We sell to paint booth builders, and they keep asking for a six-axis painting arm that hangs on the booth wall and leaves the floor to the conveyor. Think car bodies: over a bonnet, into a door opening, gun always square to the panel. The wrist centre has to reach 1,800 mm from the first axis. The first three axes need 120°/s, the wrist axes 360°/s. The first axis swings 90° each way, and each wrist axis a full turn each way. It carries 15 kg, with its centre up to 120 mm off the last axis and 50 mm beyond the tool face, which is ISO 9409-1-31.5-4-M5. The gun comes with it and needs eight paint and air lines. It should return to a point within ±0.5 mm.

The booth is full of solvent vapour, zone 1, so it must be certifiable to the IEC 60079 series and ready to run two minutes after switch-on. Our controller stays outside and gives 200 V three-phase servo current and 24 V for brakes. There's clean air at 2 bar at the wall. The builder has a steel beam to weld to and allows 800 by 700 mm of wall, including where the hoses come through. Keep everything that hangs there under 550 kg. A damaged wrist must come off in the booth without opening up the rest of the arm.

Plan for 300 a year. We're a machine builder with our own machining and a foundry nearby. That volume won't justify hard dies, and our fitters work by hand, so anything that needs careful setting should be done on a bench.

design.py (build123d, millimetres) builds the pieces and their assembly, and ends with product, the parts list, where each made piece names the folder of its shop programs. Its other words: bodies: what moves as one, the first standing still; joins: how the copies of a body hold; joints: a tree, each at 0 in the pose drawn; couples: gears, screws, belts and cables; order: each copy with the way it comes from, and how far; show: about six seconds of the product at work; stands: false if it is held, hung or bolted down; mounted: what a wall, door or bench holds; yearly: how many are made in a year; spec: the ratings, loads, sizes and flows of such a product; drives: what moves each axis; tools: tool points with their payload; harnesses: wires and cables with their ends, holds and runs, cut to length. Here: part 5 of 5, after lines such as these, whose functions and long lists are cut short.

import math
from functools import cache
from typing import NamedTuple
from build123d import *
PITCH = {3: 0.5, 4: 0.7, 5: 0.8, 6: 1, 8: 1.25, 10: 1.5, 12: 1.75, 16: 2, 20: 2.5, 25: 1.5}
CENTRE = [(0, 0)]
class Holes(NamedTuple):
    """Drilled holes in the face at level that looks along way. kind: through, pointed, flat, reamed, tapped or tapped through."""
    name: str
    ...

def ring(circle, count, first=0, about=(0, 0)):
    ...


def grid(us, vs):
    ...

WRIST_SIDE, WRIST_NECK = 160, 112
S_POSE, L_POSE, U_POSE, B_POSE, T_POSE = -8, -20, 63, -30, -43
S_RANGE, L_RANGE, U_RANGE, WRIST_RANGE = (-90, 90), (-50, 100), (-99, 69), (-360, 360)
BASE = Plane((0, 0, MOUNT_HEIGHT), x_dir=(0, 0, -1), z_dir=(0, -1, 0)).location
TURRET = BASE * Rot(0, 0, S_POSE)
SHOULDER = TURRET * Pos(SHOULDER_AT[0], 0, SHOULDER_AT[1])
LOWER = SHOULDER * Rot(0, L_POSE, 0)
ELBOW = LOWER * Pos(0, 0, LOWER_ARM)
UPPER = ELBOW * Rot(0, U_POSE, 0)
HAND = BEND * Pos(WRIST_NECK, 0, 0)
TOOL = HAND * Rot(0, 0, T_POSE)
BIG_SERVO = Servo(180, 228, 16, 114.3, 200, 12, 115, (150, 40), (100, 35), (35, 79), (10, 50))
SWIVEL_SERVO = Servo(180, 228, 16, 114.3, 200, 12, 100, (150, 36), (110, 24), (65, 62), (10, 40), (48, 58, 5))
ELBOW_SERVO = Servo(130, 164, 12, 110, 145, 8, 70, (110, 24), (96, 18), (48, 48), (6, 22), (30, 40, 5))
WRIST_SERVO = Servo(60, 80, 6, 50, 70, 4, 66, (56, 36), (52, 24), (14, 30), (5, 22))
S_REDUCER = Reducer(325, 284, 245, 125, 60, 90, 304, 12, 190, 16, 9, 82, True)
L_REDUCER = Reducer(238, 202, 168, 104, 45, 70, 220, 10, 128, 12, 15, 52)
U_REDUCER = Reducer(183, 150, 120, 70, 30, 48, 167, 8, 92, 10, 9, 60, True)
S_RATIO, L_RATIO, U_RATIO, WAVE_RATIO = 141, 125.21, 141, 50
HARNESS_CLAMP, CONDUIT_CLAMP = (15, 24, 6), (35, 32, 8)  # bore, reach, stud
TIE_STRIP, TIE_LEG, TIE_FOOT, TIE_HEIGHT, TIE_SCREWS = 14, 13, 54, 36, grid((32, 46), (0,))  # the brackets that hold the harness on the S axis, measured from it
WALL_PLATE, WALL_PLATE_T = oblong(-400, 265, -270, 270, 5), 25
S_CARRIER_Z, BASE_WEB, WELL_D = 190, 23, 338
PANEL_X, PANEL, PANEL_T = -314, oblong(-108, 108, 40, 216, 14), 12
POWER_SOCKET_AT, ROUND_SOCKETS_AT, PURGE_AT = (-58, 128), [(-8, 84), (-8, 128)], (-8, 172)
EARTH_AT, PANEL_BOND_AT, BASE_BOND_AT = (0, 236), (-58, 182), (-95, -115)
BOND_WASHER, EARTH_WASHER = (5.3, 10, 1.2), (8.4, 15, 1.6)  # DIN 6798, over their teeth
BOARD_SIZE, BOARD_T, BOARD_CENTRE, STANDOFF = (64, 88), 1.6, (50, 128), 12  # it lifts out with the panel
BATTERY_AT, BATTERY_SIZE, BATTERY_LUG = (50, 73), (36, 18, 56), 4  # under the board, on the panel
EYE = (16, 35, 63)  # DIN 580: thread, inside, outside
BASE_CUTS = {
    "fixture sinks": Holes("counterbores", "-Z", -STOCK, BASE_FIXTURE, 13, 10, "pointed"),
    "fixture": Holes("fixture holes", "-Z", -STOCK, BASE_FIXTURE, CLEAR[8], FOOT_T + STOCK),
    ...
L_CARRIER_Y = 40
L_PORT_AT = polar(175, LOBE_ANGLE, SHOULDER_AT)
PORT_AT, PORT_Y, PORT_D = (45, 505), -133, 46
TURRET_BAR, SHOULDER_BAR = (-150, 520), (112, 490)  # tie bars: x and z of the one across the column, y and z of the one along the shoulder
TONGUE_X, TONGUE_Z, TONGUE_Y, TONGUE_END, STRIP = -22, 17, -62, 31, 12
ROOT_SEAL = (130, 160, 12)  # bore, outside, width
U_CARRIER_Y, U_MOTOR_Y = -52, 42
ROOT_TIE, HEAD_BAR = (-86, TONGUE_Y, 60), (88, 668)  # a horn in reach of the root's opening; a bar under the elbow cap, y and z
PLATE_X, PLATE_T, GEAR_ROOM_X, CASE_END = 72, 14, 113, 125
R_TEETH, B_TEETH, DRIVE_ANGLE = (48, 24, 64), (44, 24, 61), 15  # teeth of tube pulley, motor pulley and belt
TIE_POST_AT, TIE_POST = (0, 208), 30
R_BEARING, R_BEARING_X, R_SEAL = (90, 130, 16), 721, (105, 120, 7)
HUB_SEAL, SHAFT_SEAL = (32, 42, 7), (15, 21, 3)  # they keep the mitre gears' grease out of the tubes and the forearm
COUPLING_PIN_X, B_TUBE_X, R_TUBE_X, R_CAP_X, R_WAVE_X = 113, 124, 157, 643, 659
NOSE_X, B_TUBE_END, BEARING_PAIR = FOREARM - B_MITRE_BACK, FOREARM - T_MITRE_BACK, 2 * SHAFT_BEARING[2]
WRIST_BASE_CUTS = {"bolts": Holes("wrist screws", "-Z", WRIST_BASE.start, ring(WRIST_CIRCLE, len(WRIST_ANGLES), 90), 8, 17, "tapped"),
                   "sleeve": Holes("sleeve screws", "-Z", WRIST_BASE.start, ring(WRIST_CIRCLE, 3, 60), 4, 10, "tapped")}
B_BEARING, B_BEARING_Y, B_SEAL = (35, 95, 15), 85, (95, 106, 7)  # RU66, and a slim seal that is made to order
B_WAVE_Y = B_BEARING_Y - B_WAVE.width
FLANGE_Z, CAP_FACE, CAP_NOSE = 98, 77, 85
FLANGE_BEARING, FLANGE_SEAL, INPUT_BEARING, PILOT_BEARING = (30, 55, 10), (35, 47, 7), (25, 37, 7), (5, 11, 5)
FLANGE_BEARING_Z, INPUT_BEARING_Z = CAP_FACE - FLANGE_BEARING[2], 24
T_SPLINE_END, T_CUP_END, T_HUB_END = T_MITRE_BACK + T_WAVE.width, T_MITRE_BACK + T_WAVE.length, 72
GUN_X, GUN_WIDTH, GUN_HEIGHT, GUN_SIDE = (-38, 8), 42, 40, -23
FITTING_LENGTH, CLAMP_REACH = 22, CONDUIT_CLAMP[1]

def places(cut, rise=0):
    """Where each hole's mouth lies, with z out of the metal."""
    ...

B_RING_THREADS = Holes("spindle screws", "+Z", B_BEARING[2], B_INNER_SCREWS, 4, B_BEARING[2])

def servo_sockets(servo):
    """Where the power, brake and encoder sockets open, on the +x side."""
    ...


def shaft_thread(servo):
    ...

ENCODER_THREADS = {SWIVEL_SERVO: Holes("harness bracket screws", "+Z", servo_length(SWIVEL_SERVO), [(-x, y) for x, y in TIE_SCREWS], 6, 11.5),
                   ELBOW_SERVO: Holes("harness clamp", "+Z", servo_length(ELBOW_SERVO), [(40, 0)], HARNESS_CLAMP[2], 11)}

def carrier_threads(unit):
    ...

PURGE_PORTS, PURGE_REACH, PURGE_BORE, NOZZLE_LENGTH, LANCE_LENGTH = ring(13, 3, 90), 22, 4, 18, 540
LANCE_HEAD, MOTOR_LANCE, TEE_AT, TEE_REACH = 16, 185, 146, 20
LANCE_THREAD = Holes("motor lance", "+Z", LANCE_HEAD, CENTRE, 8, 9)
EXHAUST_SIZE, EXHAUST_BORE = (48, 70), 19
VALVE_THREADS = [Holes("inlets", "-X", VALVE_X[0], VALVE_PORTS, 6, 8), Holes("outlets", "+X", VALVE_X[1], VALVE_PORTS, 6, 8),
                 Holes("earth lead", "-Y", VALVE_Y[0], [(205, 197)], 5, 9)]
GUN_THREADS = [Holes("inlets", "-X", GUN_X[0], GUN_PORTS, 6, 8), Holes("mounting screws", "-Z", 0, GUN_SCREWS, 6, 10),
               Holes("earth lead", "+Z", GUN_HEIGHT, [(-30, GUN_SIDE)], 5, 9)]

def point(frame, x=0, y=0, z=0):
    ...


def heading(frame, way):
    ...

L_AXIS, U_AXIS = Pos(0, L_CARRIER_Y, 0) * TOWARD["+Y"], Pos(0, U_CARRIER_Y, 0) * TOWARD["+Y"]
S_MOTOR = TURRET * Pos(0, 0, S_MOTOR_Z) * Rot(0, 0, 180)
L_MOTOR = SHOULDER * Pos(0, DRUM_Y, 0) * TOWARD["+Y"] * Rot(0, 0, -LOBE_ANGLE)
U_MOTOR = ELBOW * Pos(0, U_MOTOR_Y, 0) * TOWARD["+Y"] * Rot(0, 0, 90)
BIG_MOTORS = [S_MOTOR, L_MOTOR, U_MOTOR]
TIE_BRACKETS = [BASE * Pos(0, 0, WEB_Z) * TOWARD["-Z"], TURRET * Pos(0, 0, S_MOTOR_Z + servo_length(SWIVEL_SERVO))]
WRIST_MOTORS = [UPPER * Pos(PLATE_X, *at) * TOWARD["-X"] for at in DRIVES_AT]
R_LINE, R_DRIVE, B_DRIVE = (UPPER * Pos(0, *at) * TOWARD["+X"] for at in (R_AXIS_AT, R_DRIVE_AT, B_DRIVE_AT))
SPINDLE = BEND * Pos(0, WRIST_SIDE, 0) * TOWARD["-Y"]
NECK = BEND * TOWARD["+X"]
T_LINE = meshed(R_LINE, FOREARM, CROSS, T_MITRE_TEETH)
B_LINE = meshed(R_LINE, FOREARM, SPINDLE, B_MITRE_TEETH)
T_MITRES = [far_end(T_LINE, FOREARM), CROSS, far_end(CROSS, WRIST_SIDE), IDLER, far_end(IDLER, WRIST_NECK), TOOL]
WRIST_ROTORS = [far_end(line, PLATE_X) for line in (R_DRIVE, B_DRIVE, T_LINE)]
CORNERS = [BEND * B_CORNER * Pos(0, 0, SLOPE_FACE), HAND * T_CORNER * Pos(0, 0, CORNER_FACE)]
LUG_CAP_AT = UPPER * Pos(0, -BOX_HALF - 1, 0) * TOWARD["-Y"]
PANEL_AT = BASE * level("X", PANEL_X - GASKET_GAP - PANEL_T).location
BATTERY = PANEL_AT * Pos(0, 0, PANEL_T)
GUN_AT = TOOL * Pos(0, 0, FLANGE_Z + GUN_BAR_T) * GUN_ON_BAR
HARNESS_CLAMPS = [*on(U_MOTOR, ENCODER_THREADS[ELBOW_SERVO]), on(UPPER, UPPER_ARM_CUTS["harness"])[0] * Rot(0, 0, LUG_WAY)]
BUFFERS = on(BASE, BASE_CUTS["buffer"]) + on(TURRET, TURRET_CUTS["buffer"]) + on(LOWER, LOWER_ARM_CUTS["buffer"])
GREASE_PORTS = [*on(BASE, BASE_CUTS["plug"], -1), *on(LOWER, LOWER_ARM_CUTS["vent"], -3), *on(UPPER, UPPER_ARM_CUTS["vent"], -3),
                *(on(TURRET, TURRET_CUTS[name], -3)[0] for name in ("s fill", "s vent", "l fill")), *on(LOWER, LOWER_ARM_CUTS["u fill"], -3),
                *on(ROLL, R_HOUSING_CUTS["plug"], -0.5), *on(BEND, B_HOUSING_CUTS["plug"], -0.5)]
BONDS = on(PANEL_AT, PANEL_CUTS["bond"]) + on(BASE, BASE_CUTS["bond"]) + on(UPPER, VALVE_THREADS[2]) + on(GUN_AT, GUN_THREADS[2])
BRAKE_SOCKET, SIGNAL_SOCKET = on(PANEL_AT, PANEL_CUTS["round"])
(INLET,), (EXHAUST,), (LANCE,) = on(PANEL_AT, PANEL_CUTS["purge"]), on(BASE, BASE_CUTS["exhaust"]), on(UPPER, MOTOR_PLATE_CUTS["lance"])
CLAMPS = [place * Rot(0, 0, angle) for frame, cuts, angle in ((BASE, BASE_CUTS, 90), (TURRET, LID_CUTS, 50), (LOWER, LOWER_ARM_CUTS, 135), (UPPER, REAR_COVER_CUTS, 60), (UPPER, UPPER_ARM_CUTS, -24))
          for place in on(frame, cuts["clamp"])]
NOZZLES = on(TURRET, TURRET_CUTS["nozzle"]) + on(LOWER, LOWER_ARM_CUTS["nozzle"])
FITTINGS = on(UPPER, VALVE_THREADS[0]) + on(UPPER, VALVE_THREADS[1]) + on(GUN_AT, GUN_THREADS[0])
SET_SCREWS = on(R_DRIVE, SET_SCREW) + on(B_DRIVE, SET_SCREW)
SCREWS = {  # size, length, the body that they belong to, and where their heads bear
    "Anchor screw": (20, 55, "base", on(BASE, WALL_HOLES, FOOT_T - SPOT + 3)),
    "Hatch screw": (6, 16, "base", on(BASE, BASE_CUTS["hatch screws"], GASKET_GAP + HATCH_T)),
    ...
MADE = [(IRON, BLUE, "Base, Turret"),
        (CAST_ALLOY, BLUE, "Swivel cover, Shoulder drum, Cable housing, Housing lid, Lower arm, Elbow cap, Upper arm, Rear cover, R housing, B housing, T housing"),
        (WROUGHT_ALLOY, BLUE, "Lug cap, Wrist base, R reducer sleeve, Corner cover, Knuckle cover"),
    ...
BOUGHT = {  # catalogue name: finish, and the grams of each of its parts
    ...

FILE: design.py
    "hexagon spacer M3x12, male and female": ("brass", {"Standoff": 2}),
    "hexagon spacer M6x30": ("zinc steel", {"Tie post": 22}),
    "diamond locating pin 8x20, hardened and ground": ("steel", {"Diamond pin": 7}),
    "diamond locating pin 5x12, hardened and ground": ("steel", {"Small diamond pin": 1.5}),
    "split cable clamp 15 with M6 stud": ("stainless steel", {"Harness clamp": 25}),
    "conduit clamp 35 with M8 stud": ("stainless steel", {"Conduit clamp": 70}),
    "stop roller 20x44x25, urethane on a steel sleeve": ("black plastic", {"Stop buffer": 90}),
    "stop roller 16x34x20, urethane on a steel sleeve": ("black plastic", {"Elbow buffer": 50}),
    "push-in hose fitting M6, for 6 or 8 mm tube": ("nickel", {"Hose fitting": 10}),  # one shape for both sizes
    "paint and air block, eight lines, with hand-set regulators for atomising and fan air": ("stainless steel", {"Valve block": 1300}),
    "automatic air spray gun, 1.4 mm nozzle, on a manifold with flushing valves and paint regulator": ("aluminium", {"Spray gun": 780})}
STANDARD = {"BEARING 6901": "Shaft bearing inner, Shaft bearing outer", "BEARING 6001": "Idler bearing inner, Idler bearing outer",
            "ISO4026 M5x8": "Set screw", "ISO4026 M10x10": "Grease plug", "ISO2338 16x40": "Wall dowel", "ISO2338 8x20": "Dowel", "ISO2338 5x12": "Wrist dowel",
            "ORING 31x2.5": "Corner O-ring", "ORING 38x2.5": "Knuckle O-ring", "ORING 43x2.5": "Neck O-ring", "ORING 50x2.5": "Flange O-ring",
            "ORING 53x2.5": "Port O-ring", "ORING 59x2.5": "T sleeve O-ring", "ORING 60x2.5": "Main carrier O-ring",
            "ORING 68x2.5": "Elbow carrier O-ring", "ORING 90x2.5": "Swivel carrier O-ring",
            "ORING 111x2.5": "R cap O-ring", "ORING 118x2.5": "Motor O-ring", "ORING 119x2.5": "R sleeve O-ring", "ORING 130x2": "Wrist O-ring",
            "ORING 145x2.5": "U case O-ring", "ORING 197x2.5": "L case O-ring", "ORING 279x2.5": "S case O-ring"}
KEYS = {"Swivel key": "10x8x40", "Main key": "10x8x50", "Elbow key": "6x6x22", "Wrist key": "5x5x22", "Short key": "6x6x18", "Small key": "4x4x12"}
SEALS = {"Root seal": ROOT_SEAL, "R seal": R_SEAL, "B seal": B_SEAL, "T seal": FLANGE_SEAL, "Hub seal": HUB_SEAL, "Shaft seal": SHAFT_SEAL,
         "S tube seal": SWIVEL_SERVO.seal, "U tube seal": ELBOW_SERVO.seal}


def tapped(*cuts):
    return [{"male": False, "d": cut.d, "pitch": PITCH[cut.d], "from": point(place), "to": point(place, z=-cut.depth)} for cut in cuts for place in places(cut)]


def stud(d, length):
    return [{"male": True, "d": d, "pitch": PITCH[d], "from": [0, 0, 0], "to": [0, 0, -length]}]


THREADS = {"S reducer carrier": tapped(carrier_threads(S_REDUCER)), "L reducer carrier": tapped(carrier_threads(L_REDUCER)), "U reducer carrier": tapped(carrier_threads(U_REDUCER)),
           "Lifting eye": stud(EYE[0], 27), "Purge lance": stud(10, 10) + tapped(LANCE_THREAD), "Motor lance": stud(8, 7), "Brake socket": stud(25, 18), "B bearing inner": tapped(B_RING_THREADS),
           "Valve block": tapped(*VALVE_THREADS), "Spray gun": tapped(*GUN_THREADS), "Standoff": stud(3, 6) + tapped(Holes("screw", "+Z", STANDOFF, CENTRE, 3, 8)),
           "Round socket": stud(25, 18), "Purge inlet": stud(25, PANEL_T), "Purge nozzle": stud(6, 6), "Exhaust unit": stud(25, PANEL_T),
           "Conduit clamp": stud(CONDUIT_CLAMP[2], 10), "Harness clamp": stud(HARNESS_CLAMP[2], 10), "Hose fitting": stud(6, 6), "Tie post": stud(6, 10),
           "Main rotor": tapped(shaft_thread(BIG_SERVO)), "Swivel encoder": tapped(ENCODER_THREADS[SWIVEL_SERVO]), "Elbow encoder": tapped(ENCODER_THREADS[ELBOW_SERVO])}
PIECES = {name: {"folder": name.lower().replace(" ", "_"), "material": material, "finish": finish} for material, finish, names in MADE for name in names.split(", ")}
PIECES |= {name: {"bought": unit, "finish": finish, "grams": grams} for unit, (finish, parts) in BOUGHT.items() for name, grams in parts.items()}
PIECES |= {name: {"bought": standard} for standard, names in STANDARD.items() for name in names.split(", ")}
PIECES |= {name: {"bought": f"parallel key DIN 6885 A {size}", "material": "steel C45", "finish": "steel"} for name, size in KEYS.items()}
PIECES |= {name: {"bought": "radial shaft seal FKM {}x{}x{}".format(*size), "material": "rubber FKM", "finish": "black rubber"} for name, size in SEALS.items()}
PIECES |= {name: {"bought": f"ISO4762 M{size}x{length}"} for name, (size, length, _, _) in SCREWS.items()}
for name, threads in THREADS.items():
    PIECES[name]["threads"] = threads
for name in ("Tail circlip", "R circlip", "B circlip", "B input circlip", "T circlip", "T wave spring", "B wave spring", "Pulley wave spring"):
    PIECES[name] |= {"material": "spring steel", "flexible": True}
for name in ("R belt", "B belt"):
    PIECES[name]["material"] = "rubber CR"


def copies(names):
    """Copies from a list such as "Base, Dowel-2, Standoff-1..4"; a bare name is the first copy."""
    found = []
    for name in names.split(", "):
        piece, _, numbers = name.rpartition("-") if name[-1].isdigit() else (name, "", "1")
        first, _, last = numbers.partition("..")
        found += [f"{piece}-{k}" for k in range(int(first), int(last or first) + 1)]
    return found


def screw_copies(name):
    return copies(f"{name}-1..{len(SCREWS[name][3])}")


BODIES = {body: copies(names) for body, names in {
    "base": "Base, Wall plate, S reducer carrier",
    "turret": "Turret, Swivel cover, Swivel gasket, Shoulder drum, Drum gasket, Cable housing, Port O-ring, Housing lid, Lid gasket, Seal sleeve, Cable bracket, S reducer case, "
              "S main bearing-1..2, L reducer case, L main bearing-1..2, Main stator, Main brake, Main encoder, Conduit clamp-2..3, "
              "Swivel stator, Swivel brake, Swivel encoder, Harness bracket-2, "
              "Stop buffer-2, Grease plug-4..6, Purge nozzle-1, Dowel-2, Diamond pin-5, Lifting eye, S case O-ring, L case O-ring, Motor O-ring-1..2",
    "lower arm": "Lower arm, Root seal, Elbow cap, Cap gasket, L reducer carrier, U reducer case, U main bearing-1..2, Elbow stator, Elbow brake, Elbow encoder, "
                 "Harness clamp-1, Conduit clamp-4, Grease plug-2, Grease plug-7, Diamond pin-2, Elbow buffer, Cap spacer-1..4, Purge nozzle-2, "
                 "U case O-ring, Main carrier O-ring, Motor O-ring-3, L carrier washer-1..15",
    "upper arm": "Upper arm, Rear cover, Rear gasket, Lug cap, Motor plate, Gear case, U reducer carrier, Wrist stator-1..3, Wrist brake-1..3, Wrist encoder-1..3, "
                 "Gear bearing outer-1, Hub bearing outer, Tail bearing outer, Wrist base, R reducer sleeve, R input cap, R circular spline, "
                 "R sleeve O-ring, R cap O-ring, R bearing outer, R seal, Valve bracket, Valve block, Hose fitting-1..16, Harness clamp-2, Conduit clamp-5..6, Small lock washer-3, "
                 "R belt, B belt, Nut plate-1..2, Tail retainer, Motor lance, Wrist washer-1..6, Dowel-1, Dowel-3, U cable tube, Small diamond pin, "
                 "Grease plug-3, Diamond pin-3..4, Wrist dowel-4, Tie post, Wrist O-ring, Purge lance, Elbow carrier O-ring, U carrier washer-1..9",
    "roll": "R housing, Seal ring, R hub, R flexspline, Nose bearing outer, R bearing inner, B bearing outer, B circular spline, B seal, Hub seal, Nose shim, Grease plug-8",
    "bend": "B housing, T housing, B spindle, B flexspline, B bearing inner, Tip bearing inner, Heel bearing inner, Shaft bearing outer-4, Idler sleeve, Idler bearing outer-1..2, "
            "Flange cap, T reducer sleeve, T input plate, T circular spline, Input bearing outer, Flange bearing outer, T seal, Corner cover, Corner O-ring, "
            "Knuckle cover, Knuckle O-ring, Neck O-ring-1..2, Flange O-ring, T sleeve O-ring, Wrist dowel-1..2, Small diamond pin-2, Heel shim, Grease plug-9",
    "tool": "Tool flange, T hub, T flexspline, Flange bearing inner, Pilot bearing outer, Gun bracket, Centring plug, Spray gun, Hose fitting-17..24, Wrist dowel-3, Small lock washer-4",
    "S rotor": "Swivel rotor, Swivel key, S tube seal, S reducer input",
    "L rotor": "Main rotor, Main key, L reducer input",
    "U rotor": "Elbow rotor, Elbow key, U tube seal, U reducer input",
    "R rotor": "Wrist rotor-1, Wrist key-1, R motor pulley, Set screw-1",
    "B rotor": "Wrist rotor-2, Wrist key-2, B motor pulley, Set screw-2",
    "T rotor": "Wrist rotor-3, Wrist key-3, T coupling, Cross pin-7, T shaft, T mitre gear-1, Mitre shim-1, Cross pin-1, Shaft bearing inner-1..2, Shaft bearing inner-5",
    "R tube": "R tube, R pulley, Pulley wave spring, B wave spring, R wave generator, R circlip, Small key-1..2, Gear bearing outer-2, Hub bearing inner, Tube bearing outer, Tail bearing inner, Tail circlip",
    "B tube": "B tube, B pulley, B circlip, Shaft seal, T wave spring, Short key, Small key-5, B mitre gear, Gear bearing inner-1..2, Tube bearing inner, Nose bearing inner, Shaft bearing outer-1..2, Shaft bearing outer-5",
    "B input": "B input gear, B wave generator, B input circlip, Small key-3, Tip bearing outer, Heel bearing outer, Shaft bearing outer-3",
    "cross shaft": "Cross shaft, T mitre gear-2..3, Mitre shim-2..3, Cross pin-2..3, Shaft bearing inner-3..4",
    "idler": "Idler shaft, T mitre gear-4..5, Mitre shim-4..5, Cross pin-4..5, Idler bearing inner-1..2",
    "T input": "T input shaft, T mitre gear-6, Mitre shim-6, Cross pin-6, T wave generator, T circlip, Small key-4, Input bearing inner, Pilot bearing inner"}.items()}
for name, (_, _, body, _) in SCREWS.items():
    BODIES[body] += screw_copies(name)

# Shaft seals are drawn at the size of their bores
PRESSED = {"Wall plate": "Wall dowel-1..2", "Base": "Diamond pin-1, S cable tube", "Turret": "Dowel-2, Diamond pin-5", "Lower arm": "Diamond pin-2, Root seal",
           "Upper arm": "Diamond pin-3..4, Dowel-1, Dowel-3, U cable tube", "R hub": "Hub seal",
           "Swivel rotor": "Swivel key, S tube seal", "Main rotor": "Main key", "Elbow rotor": "Elbow key, U tube seal", **{f"Wrist rotor-{k}": f"Wrist key-{k}" for k in (1, 2, 3)},
           "Gear case": "Wrist dowel-4, Small diamond pin", "B pulley": "Gear bearing inner-1..2", "R pulley": "Hub bearing inner", "Wrist base": "R seal", "R housing": "B seal",
           "R tube": "Tail bearing inner, Small key-1..2", "B tube": "B mitre gear, Nose bearing inner, Tube bearing inner, Short key, Small key-5, Shaft seal",
           "T shaft": "Shaft bearing inner-1..2, Shaft bearing inner-5", "T coupling": "Cross pin-7", "Cross shaft": "Shaft bearing inner-3..4",
           "Idler shaft": "Idler bearing inner-1..2", "B input gear": "Tip bearing outer, Heel bearing outer, Small key-3", "B spindle": "Wrist dowel-1, Small diamond pin-2",
           "B housing": "Wrist dowel-2", "T input shaft": "Small key-4", "Input bearing inner": "T mitre gear-6", "T hub": "Pilot bearing outer",
           "Flange cap": "T seal", "Tool flange": "Wrist dowel-3", "Gun bracket": "Centring plug",
           **{f"T mitre gear-{k}": f"Cross pin-{k}" for k in range(1, 7)}}


# ---------------------------------------------------------------- motion
def hinge(name, fixed, moving, frame, way, limits=None, pose=0, at=(0, 0, 0)):
    joint = {"name": name, "type": "hinge", "on": fixed, "moves": moving, "at": point(frame, *at), "axis": heading(frame, way)}
    return joint | ({"range": [end - pose for end in limits]} if limits else {})


def geared(follower, driver, ratio, pair, **more):
    return {"follows": follower, "drive": driver, "ratio": ratio, "between": copies(pair), **more}


def drive(joint, motor, k, rated, peak, speed, **more):
    return {"joint": joint, "by": [f"{motor} stator-{k}", f"{motor} rotor-{k}"], "rated": rated, "peak": peak, "speed": speed, "brake": True, **more}


JOINTS = [hinge("S", "base", "turret", TURRET, "+Z", S_RANGE, S_POSE, (0, 0, S_CARRIER_Z + 70)),
          hinge("L", "turret", "lower arm", LOWER, "+Y", L_RANGE, L_POSE, (0, L_CARRIER_Y + 60, 0)),
          hinge("U", "lower arm", "upper arm", UPPER, "+Y", U_RANGE, U_POSE, (0, U_CARRIER_Y + 40, 0)),
          hinge("R", "upper arm", "roll", R_LINE, "+Z", WRIST_RANGE, 0, (0, 0, R_BEARING_X + 8)),
          hinge("B", "roll", "bend", SPINDLE, "+Z", WRIST_RANGE, -B_POSE, (0, 0, B_BEARING_Y + 7)),
          hinge("T", "bend", "tool", TOOL, "+Z", WRIST_RANGE, T_POSE, (0, 0, T_HUB_END)),
          *[hinge(f"{axis} rotor", body, f"{axis} rotor", motor, "-Z", at=(0, 0, 30))
            for axis, body, motor in zip("SLURBT", ("turret", "turret", "lower arm", *["upper arm"] * 3), (*BIG_MOTORS, *WRIST_MOTORS))],
          hinge("R tube", "upper arm", "R tube", R_LINE, "+Z", at=(0, 0, R_CAP_X + 6)),
          hinge("B tube", "roll", "B tube", R_LINE, "+Z", at=(0, 0, NOSE_X - 4)),
          hinge("B input", "roll", "B input", SPINDLE, "+Z", at=(0, 0, B_WAVE_Y + 5)),
          hinge("cross shaft", "bend", "cross shaft", SPINDLE, "+Z", at=(0, 0, WRIST_SIDE / 2)),
          hinge("idler", "bend", "idler", NECK, "+Z", at=(0, 0, WRIST_NECK / 2)),
          hinge("T input", "bend", "T input", TOOL, "+Z", at=(0, 0, INPUT_BEARING_Z + 3))]
# The wrist's shafts are nested, so the B motor also makes up for R, and the T motor for R and B; each follows its own axis here
COUPLES = [geared("S rotor", "S", S_RATIO, "S reducer input, S reducer carrier", unit=True),
           geared("L rotor", "L", -L_RATIO, "L reducer input, L reducer carrier", unit=True),
           geared("U rotor", "U", -U_RATIO, "U reducer input, U reducer carrier", unit=True),
           geared("R tube", "R", -WAVE_RATIO, "R wave generator, R flexspline", unit=True),
           geared("R rotor", "R tube", R_TEETH[0] / R_TEETH[1], "R motor pulley, R pulley", belt="R belt-1"),
           geared("B input", "B", -WAVE_RATIO, "B wave generator, B flexspline", unit=True),
           geared("B tube", "B input", 1, "B mitre gear, B input gear"),
           geared("B rotor", "B tube", B_TEETH[0] / B_TEETH[1], "B motor pulley, B pulley", belt="B belt-1"),
           geared("T input", "T", -WAVE_RATIO, "T wave generator, T flexspline", unit=True),
           geared("idler", "T input", 1, "T mitre gear-5..6"),
           geared("cross shaft", "idler", 1, "T mitre gear-3..4"),
           geared("T rotor", "cross shaft", 1, "T mitre gear-1..2")]
DRIVES = [drive("S", "Swivel", 1, 2090, 5080, 120), drive("L", "Main", 1, 1600, 4000, 120), drive("U", "Elbow", 1, 600, 1500, 120),
          drive("R", "Wrist", 1, 94, 180, 360), drive("B", "Wrist", 2, 58, 115, 360, **{"with": "R"}), drive("T", "Wrist", 3, 20, 44, 360, **{"with": "B"})]


# ---------------------------------------------------------------- order of assembly
def put(names, frame=None, way="+Z", travel=60):
    step = {"put": [names] if names[0] == "@" else copies(names)}
    return step | ({"from": heading(frame, way), "travel": travel} if frame else {})


def led_in(names, frame, *moves):
    """A piece that comes in by several straight moves, given from its place outward."""
    return put(names) | {"path": [[round(v, 4) for v in (frame * Pos(*move)).position - frame.position] for move in moves]}


def fasten(name, travel=0):
    size, length, _, heads = SCREWS[name]
    return {"put": screw_copies(name), "from": heading(heads[0], "+Z"), "travel": travel or length + size + 5}


def crosswise(name, travel):
    return [fasten(name, travel) | {"put": screw_copies(name)[k::2]} for k in (0, 1)]


def group(name, *steps):
    return {"group": name, "steps": list(steps)}


def bearing(name, k=1):
    return f"{name} bearing inner-{k}, {name} bearing outer-{k}"


def reducer(axis, unit, frame, ring):
    parts = f"{axis} reducer case, {axis} main bearing-1..2, {axis} reducer carrier" + f", {axis} reducer input" * unit.hollow
    return group(f"{axis} reducer", put(parts), put(f"{axis} case O-ring", frame), put(ring, frame, "-Z"))


def motor_steps(size, k, frame):
    return [put(", ".join(f"{size} {part}-{k}" for part in ("stator", "rotor", "brake", "encoder"))), put(f"{size} key-{k}", frame, "+X", 100)]


def main_motor(axis, size, frame, nose, *steps):
    return [group(f"{axis} motor", *motor_steps(size, 1, frame), put(f"Motor O-ring-{'SLU'.index(axis) + 1}", frame, "-Z", 90), put(nose, frame, "-Z", 90), *steps),
            put(f"@{axis} motor", frame, "+Z", 400), fasten(f"{axis} motor screw")]


def wrist_motor(k, *steps):
    return [group(f"wrist motor {k}", *motor_steps("Wrist", k, WRIST_ROTORS[k - 1]), *steps), put(f"@wrist motor {k}", UPPER, "-X", 110)]


def pinned(k):
    parts = [f"Mitre shim-{k}"] * (k < len(T_MITRES)) + [f"T mitre gear-{k}"]
    return [*(put(part, T_MITRES[k - 1], "-Z", 30) for part in parts), put(f"Cross pin-{k}", T_MITRES[k - 1], "+X")]


def stop(axis, buffer):
    return [put(buffer, BUFFERS["SLU".index(axis)]), fasten(f"{axis} stop screw")]


def plugged(*numbers):
    return [put(f"Grease plug-{k}", GREASE_PORTS[k - 1], "+Z", 30) for k in numbers]


def covered(gasket, cover, screw, frame, way, travel):
    return [put(gasket, frame, way, travel), put(cover, frame, way, travel), fasten(screw, travel)]


WRIST_STEPS = [
    group("T shaft", put("T shaft"), put(bearing("Shaft", 1), R_LINE), put(bearing("Shaft", 2), R_LINE), *pinned(1)),
    group("B tube", put("B tube"), put("Shaft seal", R_LINE), put(bearing("Nose"), R_LINE), put("Small key-5", B_LINE, "+X"), put("B mitre gear", R_LINE), put("@T shaft", R_LINE, "+Z", 800),
          put("T wave spring", R_LINE, "-Z"), put(bearing("Shaft", 5), R_LINE, "-Z"), put("T coupling", R_LINE, "-Z"), put("Cross pin-7", T_LINE, "+Y")),
    group("shafts", put("R hub"), put("Hub seal", R_LINE), put("Nose shim", R_LINE), put("@B tube", R_LINE, "+Z", 720)),
    group("wrist base", put("Wrist base"), put("R seal", R_LINE), put(bearing("R"), R_LINE, "-Z"), put("Wrist O-ring", R_LINE, "-Z")),
    group("R sleeve", put("R reducer sleeve"), put("R sleeve O-ring", R_LINE, "-Z", 80)),
    group("R tube", put("R tube"), put(bearing("Tail"), R_LINE), put("Tail circlip", R_LINE), put("R input cap", R_LINE), put("R cap O-ring", R_LINE),
          put("Small key-1..2", R_LINE, "+X"), put("R wave generator", R_LINE), put("R circlip", R_LINE)),
    group("B input", put("B input gear"), put(bearing("Tip"), SPINDLE), put(bearing("Heel"), SPINDLE), put("Small key-3", SPINDLE, "+X"),
          put("B wave generator", SPINDLE), put("B input circlip", SPINDLE)),
    group("cross shaft", put("Cross shaft"), put(bearing("Shaft", 3), SPINDLE, "-Z"), *pinned(2)),
    group("spindle", put("B spindle"), put("Wrist dowel-1, Small diamond pin-2", SPINDLE), put(bearing("B"), SPINDLE, "-Z", 80), fasten("Spindle screw"),
          put("B flexspline", SPINDLE, "-Z"), *crosswise("B cup screw", 60), put("Heel shim", SPINDLE, "-Z"), put("@B input", SPINDLE, "-Z"), put("@cross shaft", SPINDLE, "-Z", 140),
          put(bearing("Shaft", 4), SPINDLE), *pinned(3)),
    group("idler", put("Idler shaft"), put(bearing("Idler", 1), NECK, "-Z"), put("Idler sleeve", NECK, "+Z", 70), put(bearing("Idler", 2), NECK),
          put("Neck O-ring-1", NECK, "-Z"), put("Neck O-ring-2", NECK), *pinned(4), *pinned(5)),
    group("T input", put("T input shaft"), *pinned(6), put("T input plate", HAND), put(bearing("Input"), HAND), put("Mitre shim-6", HAND), put("Small key-4", TOOL, "+X"),
          put("T wave generator", HAND), put("T circlip", HAND)),
    group("T hub", put("T hub"), put(bearing("Pilot"), HAND, "-Z")),
    group("T sleeve", put("T reducer sleeve"), put("T sleeve O-ring", HAND, "-Z"), put("Flange O-ring", HAND)),
    group("tool flange", put("Tool flange"), put("Wrist dowel-3", HAND)),
    group("flange", put("Flange cap"), put("T seal", HAND), put(bearing("Flange"), HAND, "-Z"), put("@tool flange", HAND), put("@T hub", HAND, "-Z"),
          put("T flexspline", HAND, "-Z"), fasten("T cup screw", 60), put("@T sleeve", HAND, "-Z"), put("T circular spline", HAND, "-Z"),
          put("@T input", HAND, "-Z"), fasten("T spline screw")),
    group("wrist", put("R housing"), put("Seal ring", R_LINE, "-Z"), put("@wrist base", R_LINE, "-Z"), put("@shafts", R_LINE, "-Z", 130), fasten("R hub screw"),
          put("@R sleeve", R_LINE, "-Z", 670), fasten("R sleeve screw"), put("R flexspline", R_LINE, "-Z", 650), fasten("R cup screw", 70),
          put("R circular spline", R_LINE, "-Z", 620), put("@R tube", R_LINE, "-Z", 620), put("Tail retainer", R_LINE, "-Z", 620), fasten("R spline screw"),
          put("B wave spring", R_LINE, "-Z", 100), put(bearing("Tube"), R_LINE, "-Z", 100), put("B circlip", R_LINE, "-Z", 100), put("Short key-1", B_LINE, "+X"),
          put("B circular spline", SPINDLE, "+Z", 80), put("@spindle", SPINDLE, "+Z", 120), fasten("B bearing screw", 100), put("B seal", SPINDLE),
          put("B housing", SPINDLE), fasten("B housing screw"), put("@idler", NECK), put("Wrist dowel-2", NECK), put("T housing", NECK), fasten("Neck screw"),
          put("@flange", HAND), fasten("Flange cap screw"), *covered("Knuckle O-ring", "Knuckle cover", "B corner screw", CORNERS[0], "+Z", 30),
          group("T corner", put("Corner cover"), put("Corner O-ring", CORNERS[1], "-Z")), put("@T corner", CORNERS[1]), fasten("T corner screw"),
          *plugged(8, 9))]
ORDER = [
    put("Base"), put("Diamond pin-1", BASE, "+Z", 110), put("S cable tube", BASE, "+Z", 130), *stop("S", "Stop buffer-1"),
    reducer("S", S_REDUCER, BASE, "Swivel carrier O-ring"), reducer("L", L_REDUCER, SHOULDER * L_AXIS, "Main carrier O-ring"), reducer("U", U_REDUCER, ELBOW * U_AXIS, "Elbow carrier O-ring"),
    group("turret", put("Turret"), put("Lifting eye", TURRET), put("@S reducer", TURRET, "-Z"), fasten("S case screw"), put("@L reducer", TURRET, "-Y", 380),
          fasten("L case screw"), *stop("L", "Stop buffer-2"), *plugged(4, 5, 6), put("Dowel-2, Diamond pin-5", TURRET, "-Y"), fasten("Blanking screw")),
    put("@turret", BASE, "+Z", 340), fasten("S carrier screw"), put("Grease plug-1", BASE, "-Z", 200),
    *main_motor("S", "Swivel", S_MOTOR, "S tube seal"), *main_motor("L", "Main", L_MOTOR, "L reducer input", fasten("L input screw", 90)),
    put("Harness bracket-1", BASE, "-Z", 200), fasten("Base bracket screw"), put("Harness bracket-2", TURRET, "+Z", 90), fasten("Motor bracket screw"),
    group("lower arm", put("Lower arm"), put("Diamond pin-2", LOWER, "+Y"), put("@U reducer", LOWER, "-Y", 90), fasten("U case screw"),
          *stop("U", "Elbow buffer"), *plugged(2, 7)),
    put("@lower arm", LOWER, "-Y", 300), put("L carrier washer-1..15", LOWER, "-Y", 140), fasten("L carrier screw"),
    put("Root seal", LOWER, "-Y"),
    group("cable housing", put("Cable housing"), put("Seal sleeve", TURRET, "+Y"), fasten("Sleeve screw", 100), put("Port O-ring", TURRET, "+Y")),
    put("@cable housing", TURRET, "-Y", 120), fasten("Housing screw", 120), put("Cable bracket", TURRET, "-Y", 170), fasten("Cable bracket screw", 80),
    group("upper arm", put("Upper arm"), put("Diamond pin-3", UPPER, "+Y"), put("U cable tube", UPPER, "+Y"), put("Dowel-1, Diamond pin-4", UPPER, "-X", 130),
          put("Dowel-3", UPPER, "+X"), *plugged(3)),
    put("@upper arm", UPPER, "-Y", 260), put("U carrier washer-1..9", UPPER, "-Y"), fasten("U carrier screw"),
    *main_motor("U", "Elbow", U_MOTOR, "U tube seal"), *[put(f"Harness clamp-{k + 1}", place) for k, place in enumerate(HARNESS_CLAMPS)],
    group("R pulley", put("R pulley"), put(bearing("Hub"), R_LINE, "+Z", 90), put("Pulley wave spring", R_LINE, "-Z")),
    group("B pulley", put("B pulley"), put(bearing("Gear", 1), R_LINE, "-Z"), put(bearing("Gear", 2), R_LINE)),
    group("motor plate", put("Motor plate"), put("Nut plate-1..2", R_LINE)),
    # The belts are tensioned on the bench, to 50 N a span, by sliding their motors outward.
    group("gear case", put("Gear case"), put("Wrist dowel-4, Small diamond pin", UPPER, "-X"), put("@R pulley", UPPER, "-X", 110), put("R belt", UPPER, "-X"),
          put("@B pulley", UPPER, "-X", 90), put("B belt", UPPER, "-X"), put("@motor plate", UPPER, "-X"), fasten("Gear case screw"),
          *wrist_motor(1, put("R motor pulley", R_LINE), put("Set screw-1", SET_SCREWS[0], "+Z", 40)),
          *wrist_motor(2, put("B motor pulley", R_LINE), put("Set screw-2", SET_SCREWS[1], "+Z", 40)), fasten("Belt motor screw")),
    led_in("@gear case", UPPER, (-9, 0, 0), (0, 0, 20), (-180, 0, 0)), fasten("Motor plate screw"), put("Tie post", UPPER, "-X", 80),
    put("Purge lance", UPPER, "-X", 680), put("Motor lance", UPPER, "-X", 120),
    *WRIST_STEPS, put("@wrist", R_LINE, "+Z", 700),
    # The pockets are closed behind, so these screws are tightened with an offset head.
    *[led_in(f"Wrist {part}-{k + 1}", R_LINE, (0, 0, -36), (at[0] / 2, at[1] / 2, 0)) for k, at in enumerate(WRIST_BASE_CUTS["bolts"].at) for part in ("washer", "screw")],
    *wrist_motor(3), fasten("Wrist motor screw"),
    *[put(f"Purge nozzle-{k + 1}", place, "+Z", 130) for k, place in enumerate(NOZZLES)], put("Small lock washer-2", BASE, "-Z", 170),
    group("panel", put("Connector panel"), put("Power socket, Brake socket, Round socket, Purge inlet", BASE, "-X"), fasten("Socket screw"),
          put("Small lock washer-1", PANEL_AT), fasten("Panel bond screw"), put("Standoff-1..4", PANEL_AT), put("Encoder board", PANEL_AT), fasten("Board screw"),
          put("Battery pack", PANEL_AT), fasten("Battery screw")),
    *covered("Panel gasket", "@panel", "Panel screw", BASE, "-X", 60),
    fasten("Base bond screw", 170), put("Large lock washer", BASE, "-X"), fasten("Earth screw"), put("Exhaust unit", EXHAUST),
    *covered("Swivel gasket", "Swivel cover", "Swivel cover screw", TURRET, "+Z", 60), *covered("Drum gasket", "Shoulder drum", "Drum screw", TURRET, "+Y", 220),
    *covered("Lid gasket", "Housing lid", "Lid screw", TURRET, "-Y", 60), put("Cap spacer-1..4", LOWER, "+Y"), *covered("Cap gasket", "Elbow cap", "Elbow cap screw", LOWER, "+Y", 60),
    put("Lug cap", LUG_CAP_AT), fasten("Lug cap screw"),
    *covered("Rear gasket", "Rear cover", "Rear cover screw", UPPER, "-X", 180), *covered("Hatch gasket", "Hatch plate", "Hatch screw", BASE, "-Z", 40),
    group("wall plate", put("Wall plate"), put("Wall dowel-1..2", BASE)),
    put("@wall plate", BASE, "-Z"), *[put(f"Anchor {part}-{k}", BASE, "+Z", 70) for k in (1, 2, 3, 4) for part in ("washer", "screw")],
    put("Valve bracket", UPPER, "-Y"), put("Valve block", UPPER, "+X", 170), fasten("Bracket screw"), put("Hose fitting-1..8", UPPER, "-X"), put("Hose fitting-9..16", UPPER, "+X", 70),
    put("Conduit clamp-1", BASE, "-Y"), put("Conduit clamp-2..6", TURRET, "-Y"),
    group("gun", put("Gun bracket"), put("Centring plug", TOOL, "-Z"), put("Spray gun", GUN_AT), fasten("Gun screw"), put("Hose fitting-17..24", GUN_AT, "-X")),
    put("@gun", TOOL), fasten("Tool screw"),
    put("Small lock washer-3", BONDS[2]), put("Small lock washer-4", BONDS[3]), fasten("Valve bond screw"), fasten("Gun bond screw")]

# ---------------------------------------------------------------- wiring
# The controller stands outside the booth and reaches the connector panel by three cables. Its rails:
#   200 V three-phase from six servo amplifiers, through the power socket: S 23.8 A, L 20.4 A, U 10.7 A, R, B and T 2.8 A, each with its earth;
#   24 V from six brake outputs, through the 12-pin brake socket: S and L 1 A, U 0.5 A, wrist 0.3 A;
#   5 V 0.9 A and six data pairs, through the 17-pin socket and the encoder board, which has the fuse and the clamp, and earths the cables'
#   screens on the panel.
# Its stop button and the exhaust unit's switches drop the amplifiers' contactor and the brake outputs, so that the brakes close. Without
# purge pressure it cuts the 5 V and the data lines too. Only the potted battery pack is then live: 3.9 V and 39 mA at most, inside earthed screens.
# Three tubes lead purge air from the inlet to nozzles in the drum and the elbow, and to two lances in the upper arm, which end at the front of the
# forearm and behind the wrist motors. They use up the 2 bar of the supply at 350 L/min, which is five changes of air in 80 s; the 4.8 L round
# the wrist motors get some 45 L/min. The air sweeps back through castings and cable tubes to the base and leaves by the exhaust unit, whose
# valve keeps the inside above the booth's pressure.
# Base harness and arm harness are made and tested on the bench with their plugs and braids, and part under the cable housing's lid.
# Their wires are fine-stranded. They run inside the castings, and cross the S and U joints along the axes, through the hollow drives.
# Turret and arms are earthed through their motors' flanges, the base by the M8 screw, and the panel and the gun by leads of their own.
MOTORS = {  # piece, copy, frame, servo, power plug, wire, amps, brake amps
    "S": ("Swivel", 1, S_MOTOR, SWIVEL_SERVO, "Powerpole 4", "6 mm2", 23.8, 1), "L": ("Main", 1, L_MOTOR, BIG_SERVO, "Powerpole 4", "AWG10", 20.4, 1),
    "U": ("Elbow", 1, U_MOTOR, ELBOW_SERVO, "Mega-Fit 2x2", "AWG14", 10.7, 0.5),
    **{axis: ("Wrist", k + 1, WRIST_MOTORS[k], WRIST_SERVO, "Mini-Fit 2x2", "AWG20", 2.8, 0.3) for k, axis in enumerate("RBT")}}
PHASES = {"U": "red", "V": "white", "W": "blue", "PE": "green-yellow"}
ENCODER_CORES = [("+5V", "red", 0.15), ("GND", "black", 0.15), ("VBAT", "orange", 0), ("GND", "brown", 0), ("{}_PS+", "blue", 0.02), ("{}_PS-", "white", 0.02),
                 ("FG", "green", 0)]  # FG is the screen's drain wire
PAINT_LINES = {"paint": ("white PTFE", 6), "returning paint": ("white PTFE", 6), "thinner": ("white PTFE", 6), "trigger air": ("blue PU", 6),
               "flushing air": ("blue PU", 6), "regulator air": ("blue PU", 6), "atomising air": ("blue PU", 8), "fan air": ("blue PU", 8)}
LINES = range(len(PAINT_LINES))


def way(frame, *points):
    return [point(frame, *at) for at in points]


def hold(frame, at, along, **by):
    return {"at": point(frame, *at), "along": heading(frame, along), **by}


def end(copy, by, frame, at, out, **more):
    return {"on": copy, "by": by, "at": point(frame, *at), "out": heading(frame, out), **more}


def contacts(copy, by, frame, out, z, layout, **more):
    pins = {str(k + 1): point(frame, *at, z) for k, at in enumerate(layout)}
    return end(copy, by, frame, (*(sum(values) / len(layout) for values in zip(*layout)), z), out, pins=pins, **more)


def motor_ends(axis):
    size, k, frame, servo, plug = MOTORS[axis][:5]
    ends = {}
    for name, part, by in (("power", "stator", plug), ("brake", "brake", "Micro-Fit 2"), ("encoder", "encoder", "Micro-Fit 2x4")):
        x, z = servo_sockets(servo)[name]
        angled = {"exit": heading(frame, "-Z")} if size == "Wrist" and name == "encoder" else {}
        contact = {"amps": 45, "mm2": 6} if by == "Powerpole 4" else {}
        ends[f"{axis} {name}"] = end(f"{size} {part}-{k}", by, frame, (x, 0, z), "+X", row=heading(frame, "+Y"), keyed="marked with its axis", **angled, **contact)
    return ends


def wrapped(cover, *via):
    return {"via": list(via), "cover": cover}


def motor_runs(start, axis, lengths, *points):
    return [[start, length, *points, f"{axis} {name}"] for name, length in zip(("power", "brake", "encoder"), lengths)]


def clamp_hold(k):
    return hold(CLAMPS[k - 1], (0, 0, CLAMP_REACH), "+X", by=f"Conduit clamp-{k}")


def bracket_hold(k, along):
    return hold(TIE_BRACKETS[k - 1], (0, 0, TIE_HEIGHT - 14), along, tie=f"Harness bracket-{k}")


def harness_hold(k, along):
    return hold(HARNESS_CLAMPS[k - 1], (0, 0, HARNESS_CLAMP[1]), along, by=f"Harness clamp-{k}")


def hose_end(k):
    return end(f"Hose fitting-{k + 1}", "fitting", FITTINGS[k], (0, 0, FITTING_LENGTH), "+Z")


def hoses(start, finish):
    return [{"kind": f"{kind} hose {d}x{d - 2}", "d": d, "from": f"{start} {k}", "to": f"{finish} {k}"} for k, (kind, d) in enumerate(PAINT_LINES.values())]


PURGED = ("drum", "elbow", "box")
PURGE_CORES = {"PRESSURE+": "brown", "PRESSURE-": "white", "FLOW+": "blue", "FLOW-": "black"}
ROUND_PINS = ring(14, 11) + ring(7, 6)
TURRET_AXES, ARM_AXES = "SL", "URBT"
SHOULDER_PLUGS = {**{f"{axis} power link": MOTORS[axis][4] for axis in ARM_AXES}, **{f"{axis} encoder link": "Micro-Fit 2x4" for axis in ARM_AXES},
                  "brake link": "Micro-Fit 2x5", "elbow link": "fitting", "box link": "fitting"}
PLUGS_X, PLUGS_AT = -105, grid((-158, -176), range(-68, 33, 20))


def shoulder_plugs(out, other):
    """One side of the plug pairs and hose couplings in the cable housing."""
    return {name: {"by": by, "at": point(SHOULDER, PLUGS_X, *at), "out": heading(SHOULDER, out), "row": heading(SHOULDER, "+Z"), "body": "turret",
                   "mates": f"{other}.{name}", "keyed": "marked with its axis"} for (name, by), at in zip(SHOULDER_PLUGS.items(), PLUGS_AT)}


def phase_wires(axis, start, first, finish):
    size, amps = MOTORS[axis][5:7]
    return [[phase if phase == "PE" else f"{axis}_{phase}", f"{start}.{first + n}", f"{finish}.{n + 1}", f"{size} PTFE flex {colour}", 0 if phase == "PE" else amps]
            for n, (phase, colour) in enumerate(PHASES.items())]


def brake_wires(axis, start, first, finish, last):
    return [[f"{axis}_BRAKE{sign}", f"{start}.{first + n}", f"{finish}.{last + n}", f"AWG24 PTFE flex {colour}", MOTORS[axis][7]]
            for n, (sign, colour) in enumerate((("+", "yellow"), ("-", "grey")))]


def encoder_cable(axis, start, finish):
    return {"kind": "6x0.14 screened robot cable", "d": 5, "from": start, "to": finish,
            "cores": [[net.format(axis), str(n + 1), str(n + 1), colour, amps] for n, (net, colour, amps) in enumerate(ENCODER_CORES)]}


def purge_hose(start, finish):
    return {"kind": "black PU hose 6x4", "d": 6, "from": start, "to": finish}


BASE_HARNESS = {
    "name": "Base harness", "after": "Panel gasket-1",  # plugged to the panel before that goes on
    "ends": {"power": end("Power socket-1", "heavy-duty 24", PANEL_AT, (*POWER_SOCKET_AT, 20), "+Z", row=heading(PANEL_AT, "+Y"), amps=40, mm2=6),
             "brakes": end("Brake socket-1", "Micro-Fit 2x6", BRAKE_SOCKET, (0, 0, -18), "-Z", row=heading(PANEL_AT, "+Y")),
             **{f"{axis} board": {"board": "Encoder board-1", "ref": f"J{k + 2}", "keyed": "marked with its axis"} for k, axis in enumerate(MOTORS)},
             **{f"{room} feed": end("Purge inlet-1", "fitting", INLET, (*at, -PURGE_REACH), "-Z") for room, at in zip(PURGED, PURGE_PORTS)},
             "drum outlet": end("Purge nozzle-1", "fitting", NOZZLES[0], (0, 0, NOZZLE_LENGTH), "+Z"),
             **motor_ends("S"), **motor_ends("L"), **shoulder_plugs("-X", "Arm harness")},

    "holds": {"panel": hold(BASE, (-175, 60, 115), (1, 0.8, -0.1)), "base": hold(BASE, (-45, 0, 82), (1, 0, 0.3)),
              "S in": bracket_hold(1, "-Z"), "S out": bracket_hold(2, "+Z"),
              "fan": hold(SHOULDER, (-208, -164, -37), (1, -0.2, 0.15)),
              "column": hold(TURRET, (TURRET_BAR[0] + 13, 0, TURRET_BAR[1] + 22), "-Z", tie="Turret-1"),
              "shoulder": hold(TURRET, (-40, SHOULDER_BAR[0], SHOULDER_BAR[1] + 14), "+X", tie="Turret-1"),
              "drum": hold(TURRET, (L_PORT_AT[0], 215, L_PORT_AT[1]), "+Y")},
    # The first runs have slack for lifting the panel out to change the battery pack.
    "runs": [wrapped("braid", "power", 330, *way(BASE, (-200, -85, 120), (-140, -100, 95), (-100, -40, 75)), "base"), ["brakes", 165, "panel"],
             *[[f"{axis} board", length, "panel"] for axis, length in zip(MOTORS, (125, 125, 135, 125, 125, 130))],
             *[[f"{room} feed", length, "panel"] for room, length in zip(PURGED, (165, 175, 170))],
             wrapped("braid", "panel", 330, *way(BASE, (-125, 110, 110), (-75, 100, 100), (-95, 45, 80)), "base"),
             ["drum", 140, *way(TURRET, (144, 255, 515)), "drum outlet"],
             # Between its two ties the bundle lies loose along the S axis, and twists there.
             wrapped("braid", "base", 87, "S in", 382, "S out"),
             wrapped("braid", "S out", 200, *way(TURRET, (-30, 0, 572), (-100, 0, 580)), "column"), *motor_runs("column", "S", (145, 110, 100)),
             wrapped("braid", "S out", 255, *way(TURRET, (-35, 18, 568), (-88, 50, 552), (-85, 98, 515)), "shoulder", 290, *way(TURRET, (60, 100, 495), (120, 105, 485)), "drum"),
             *motor_runs("drum", "L", (105, 155, 210)),
             wrapped("braid", "S out", 405, *way(TURRET, (-35, -14, 570), (-90, -42, 556), (-75, -88, 522), (-10, -92, 508), (PORT_AT[0], -128, PORT_AT[1])), "fan"),
             *[["fan", length, name] for name, length in zip(SHOULDER_PLUGS, (100, 100, 100, 105, 115, 130, 110, 100, 100, 115, 125))]],
    "wires": [wire for k, axis in enumerate(MOTORS) for wire in (
        phase_wires(axis, "power", 4 * k + 1, f"{axis} power") + brake_wires(axis, "brakes", 2 * k + 1, f"{axis} brake", 1) if axis in TURRET_AXES else
        phase_wires(axis, "power", 4 * k + 1, f"{axis} power link") + brake_wires(axis, "brakes", 2 * k + 1, "brake link", 2 * ARM_AXES.index(axis) + 1))],
    "cables": [*(encoder_cable(axis, f"{axis} board", f"{axis} encoder" + " link" * (axis in ARM_AXES)) for axis in MOTORS),
               purge_hose("drum feed", "drum outlet"), purge_hose("elbow feed", "elbow link"), purge_hose("box feed", "box link")]}
ARM_HARNESS = {
    "name": "Arm harness", "after": "Purge nozzle-2",
    "ends": {**shoulder_plugs("+X", "Base harness"), **{name: plug for axis in ARM_AXES for name, plug in motor_ends(axis).items()},
             "elbow outlet": end("Purge nozzle-2", "fitting", NOZZLES[1], (0, 0, NOZZLE_LENGTH), "+Z"),
             "box outlet": end("Motor lance-1", "fitting", LANCE, (TEE_REACH, 0, LANCE_HEAD + TEE_AT), "+X")},
    "holds": {"fan": hold(SHOULDER, (0, -164, -30), (1, 0, -0.1)),
              "bore": hold(SHOULDER, (TONGUE_X, -108, TONGUE_Z + 9.5), "+Y", tie="Cable bracket-1"),
              "L in": hold(SHOULDER, (TONGUE_END - 6, TONGUE_Y, TONGUE_Z + 9.5), "+X", tie="Cable bracket-1"),
              "L out": hold(LOWER, (ROOT_TIE[0] + 16.3, ROOT_TIE[1], ROOT_TIE[2] - 22), "+Z", tie="Lower arm-1"),
              "head": hold(LOWER, (0, HEAD_BAR[0] + 16.3, HEAD_BAR[1] - 20), "+Z", tie="Lower arm-1"),
              "U in": harness_hold(1, "-X"), "U out": harness_hold(2, "+X"),
              "box": hold(UPPER, (PLATE_X - TIE_POST + 12, TIE_POST_AT[0], TIE_POST_AT[1] + 13), "-X", tie="Tie post-1")},
    "runs": [*[[name, length, "fan"] for name, length in zip(SHOULDER_PLUGS, (105, 100, 100, 105, 110, 125, 115, 105, 105, 115, 120))],
             wrapped("braid", "fan", 265, *way(SHOULDER, (55, -166, -15), (68, -168, 35), (25, -165, 58), (-14, -142, 36)), "bore", 75, "L in"),
             # A free loop round the L axis winds and unwinds in its own plane like a clock spring, so the bundle bends and hardly twists.
             wrapped("braid", "L in", 330, *way(LOWER, *((x, TONGUE_Y, z) for x, z in ((67, -14), (68, -59), (33, -88), (-13, -82), (-47, -50), (-65, -7)))), "L out"),
             wrapped("braid", "L out", 650, *way(LOWER, (-63, -57, 115), (-30, -15, 270), (0, 45, 470)), "head"),
             *motor_runs("head", "U", (125, 145, 155)), ["head", 160, *way(LOWER, (-14, 146, 705)), "elbow outlet"],
             wrapped("braid", "head", 195, *way(LOWER, (10, 125, 705), (8, 168, 755)), "U in",
                     365, *way(ELBOW, (0, 168, -10), (0, 135, 2), (0, -55, 0)), *way(UPPER, (14, -88, 5)), "U out",
                     400, *way(UPPER, (120, -92, 50), (148, -88, 92), (168, -78, 155), (160, -40, 225), (105, -8, 243)), "box"),
             ["box", 195, *way(UPPER, (-50, 35, 213)), "box outlet"],
             *motor_runs("box", "R", (100, 115, 130), *way(UPPER, (20, 30, 232))), *motor_runs("box", "B", (100, 110, 130), *way(UPPER, (20, -30, 232))),
             *motor_runs("box", "T", (46, 85, 105))],
    "wires": [wire for k, axis in enumerate(ARM_AXES)
              for wire in phase_wires(axis, f"{axis} power link", 1, f"{axis} power") + brake_wires(axis, "brake link", 2 * k + 1, f"{axis} brake", 1)],
    "cables": [*(encoder_cable(axis, f"{axis} encoder link", f"{axis} encoder") for axis in ARM_AXES),
               purge_hose("elbow link", "elbow outlet"), purge_hose("box link", "box outlet")]}
BATTERY_LEAD = {  # a new pack goes onto J9 before the old one comes off
    "name": "Battery lead", "after": "Battery screw-1",
    "ends": {"pack": end("Battery pack-1", "lead", BATTERY, (*BATTERY_AT, BATTERY_SIZE[2]), "+Z"), "board": {"board": "Encoder board-1", "ref": "J8"}},
    "runs": [wrapped("sleeve", "pack", 110, "board")],
    "wires": [["PACK1", "pack.1", "board.1", "AWG24 PTFE red", 0.001], ["GND", "pack.2", "board.2", "AWG24 PTFE black", 0.001]]}
EARTH_LEAD = {
    "name": "Earth lead", "after": "Small lock washer-2",
    "ends": {"panel": end("Panel bond screw-1", "ring M5", PANEL_AT, (*PANEL_BOND_AT, PANEL_T + BOND_WASHER[2]), "+X", row=heading(PANEL_AT, "+Z")),
             "base": end("Base bond screw-1", "ring M5", BASE, (*BASE_BOND_AT, BASE_CUTS["bond"].level - BOND_WASHER[2]), "-Y", row=heading(BASE, "-Z"))},
    "runs": [["panel", 370, *way(BASE, (-270, -35, 182), (-230, -80, 170), (-170, -150, 158), (-120, -170, 157)), "base"]],
    "wires": [["PE", "panel.1", "base.1", "4 mm2 flex green-yellow"]]}
SIGNAL_NETS = [("+5V_IN", "red", 0.9), ("GND", "black", 0.9), *((net.format(axis), colour, amps) for axis in MOTORS for net, colour, amps in ENCODER_CORES[4:6]), ENCODER_CORES[6]]
SIGNAL_LEAD = {
    "name": "Signal lead", "after": "Board screw-1",
    "ends": {"socket": contacts("Round socket-1", "solder", PANEL_AT * Pos(*ROUND_SOCKETS_AT[1]), "+Z", 18, ROUND_PINS), "board": {"board": "Encoder board-1", "ref": "J1"}},
    "runs": [wrapped("twisted", "socket", 110, *way(BASE, (-250, 8, 128)), "board")],
    "wires": [[net, f"socket.{n + 1}", f"board.{n + 1}", f"AWG24 PTFE {colour}", amps] for n, (net, colour, amps) in enumerate(SIGNAL_NETS)]}
PURGE_LEAD = {
    "name": "Purge switch lead",
    "ends": {"unit": end("Exhaust unit-1", "M12 4", EXHAUST, (EXHAUST_SIZE[0] / 2 + 8, 0, EXHAUST_SIZE[1] - 20), "+X"),
             "wall": {"by": "open", "at": point(BASE, -35, -300, -WALL_PLATE_T), "out": heading(BASE, "+Z")}},
    "runs": [["unit", 185, "wall"]],
    "cables": [{"kind": "4x0.34 blue cable", "d": 5, "from": "unit", "to": "wall",
                "cores": [[net, str(n + 1), str(n + 1), colour, 0.01] for n, (net, colour) in enumerate(PURGE_CORES.items())]}]}
PAINT_SUPPLY = {
    "name": "Paint supply",
    "ends": {**{f"wall {k}": {"by": "open", "at": point(BASE, x, y, -WALL_PLATE_T), "out": heading(BASE, "+Z")} for k, (x, y) in enumerate(ring(22, len(LINES), 0, (0, -305)))},
             **{f"valve {k}": hose_end(k) for k in LINES}},
    "holds": {**{f"clamp {k}": clamp_hold(k) for k in range(1, 6)}, "wall": hold(BASE, (0, -303, 25), "+Z"), "fan": hold(UPPER, (35, -190, 235), (3, 0.8, -1))},
    "runs": [*[[f"wall {k}", 52, "wall"] for k in LINES],
             wrapped("conduit 26", "wall", 134, "clamp 1", 800, *way(BASE, (-50, -320, 260), (-190, -350, 330), (-130, -290, 410)), "clamp 2",
                     290, *way(TURRET, (130, -226, 540), (220, -226, 515)), "clamp 3", 555, *way(LOWER, (75, -215, 70), (85, -185, 150), (75, -140, 240)), "clamp 4",
                     860, *way(LOWER, (-130, -125, 520), (-185, -135, 740), (-105, -145, 950)), "clamp 5", 187, "fan"),
             *[["fan", length, f"valve {k}"] for k, length in enumerate((135, 130, 125, 125, 120, 115, 120, 110))]],
    "cables": hoses("wall", "valve")}
GUN_HOSES = {  # the slack that the wrist needs lies in a loop behind the gun, clear of the work
    "name": "Gun hoses", "after": "Small lock washer-4",
    "ends": {**{f"valve {k}": hose_end(k + len(LINES)) for k in LINES}, **{f"gun {k}": hose_end(k + 2 * len(LINES)) for k in LINES},
             "valve earth": end("Valve bond screw-1", "ring M5", BONDS[2], (0, 0, BOND_WASHER[2]), "+X", row=heading(BONDS[2], "+Z")),
             "gun earth": end("Gun bond screw-1", "ring M5", BONDS[3], (0, 0, BOND_WASHER[2]), "-X", row=heading(BONDS[3], "+Z"))},
    "holds": {"gather": hold(UPPER, (298, -141, 194), (2, 0.2, -0.6)), "clamp": clamp_hold(6), "sleeve": hold(CLAMPS[5], (38, 0, CLAMP_REACH + 7), (1, 0, 0.4)),
              "spread": hold(GUN_AT, (GUN_X[0] - 80, GUN_SIDE - 10, 15), (1, 0.8, 0.2))},
    "runs": [*[[f"valve {k}", length, "gather"] for k, length in enumerate((67, 70, 62, 65, 63, 65, 68, 71))], ["valve earth", 95, "gather"],
             wrapped("conduit 26", "gather", 41, "clamp", 39, "sleeve"),
             wrapped("white ties", "sleeve", 1380, *way(UPPER, (455, -180, 140), (615, -270, 85), (780, -370, 40), (945, -465, 40), (1030, -520, 95),
                                                        (1070, -550, 185), (1030, -530, 275), (920, -430, 305)), "spread"),
             *[["spread", length, f"gun {k}"] for k, length in enumerate((85, 85, 75, 67, 61, 76, 69, 65))], ["spread", 105, "gun earth"]],
    "wires": [["PE", "valve earth.1", "gun earth.1", "2.5 mm2 flex green-yellow"]],
    "cables": hoses("valve", "gun")}
HARNESSES = [BASE_HARNESS, ARM_HARNESS, SIGNAL_LEAD, BATTERY_LEAD, EARTH_LEAD, PURGE_LEAD, PAINT_SUPPLY, GUN_HOSES]


def flow(medium, bar, inlet, outlet, bore):
    return {"of": medium, "bar": bar, "in": point(inlet, z=FITTING_LENGTH - 2), "out": point(outlet, z=FITTING_LENGTH - 2), "bore": bore}


FLOWS = [flow("air", 0.2, INLET, EXHAUST, 3),
         *[flow(line.split()[-1], 5, FITTINGS[k], FITTINGS[k + len(LINES)], 2.5) for k, line in enumerate(PAINT_LINES)]]


def pose(s, l, u, r, b, t, seconds):
    return {"move": dict(zip("SLURBT", (s, l, u, r, b, t))), "seconds": seconds}


product = {
    "name": "Wall-mounted six-axis painting robot",
    "yearly": 300,
    "pieces": PIECES,
    "bodies": BODIES,
    "joins": [[part, *copies(host), "press"] for host, parts in PRESSED.items() for part in copies(parts)],
    "joints": JOINTS,
    "couples": COUPLES,
    "drives": DRIVES,
    "tools": [{"on": "Tool flange-1", "at": point(TOOL, z=FLANGE_Z), "payload_kg": 15}],
    "order": ORDER,
    "harnesses": HARNESSES,
    "show": [pose(-21, -10, -21, -5, 6, 24, 0.9), pose(36, -26, -21, 5, -9, -24, 0.8), pose(75, 11, -50, 25, 35, -39, 0.8),
             pose(79, 11, -65, 24, 30, -44, 0.4), pose(39, -26, -35, 5, -22, -28, 0.8), pose(-25, -12, -32, -10, -2, 27, 0.8),
             pose(-30, -10, -45, -14, -7, 31, 0.4), pose(44, -22, -53, 7, -32, -34, 0.8), pose(83, 15, -85, 23, 26, -49, 0.8), pose(0, 0, 0, 0, 0, 0, 1.5)],
    "stands": False,
    "mounted": ["Wall plate-1"],  # welded to the booth's beam
    "spec": {"grams": 443000, "volts": 200, "flows": FLOWS}}
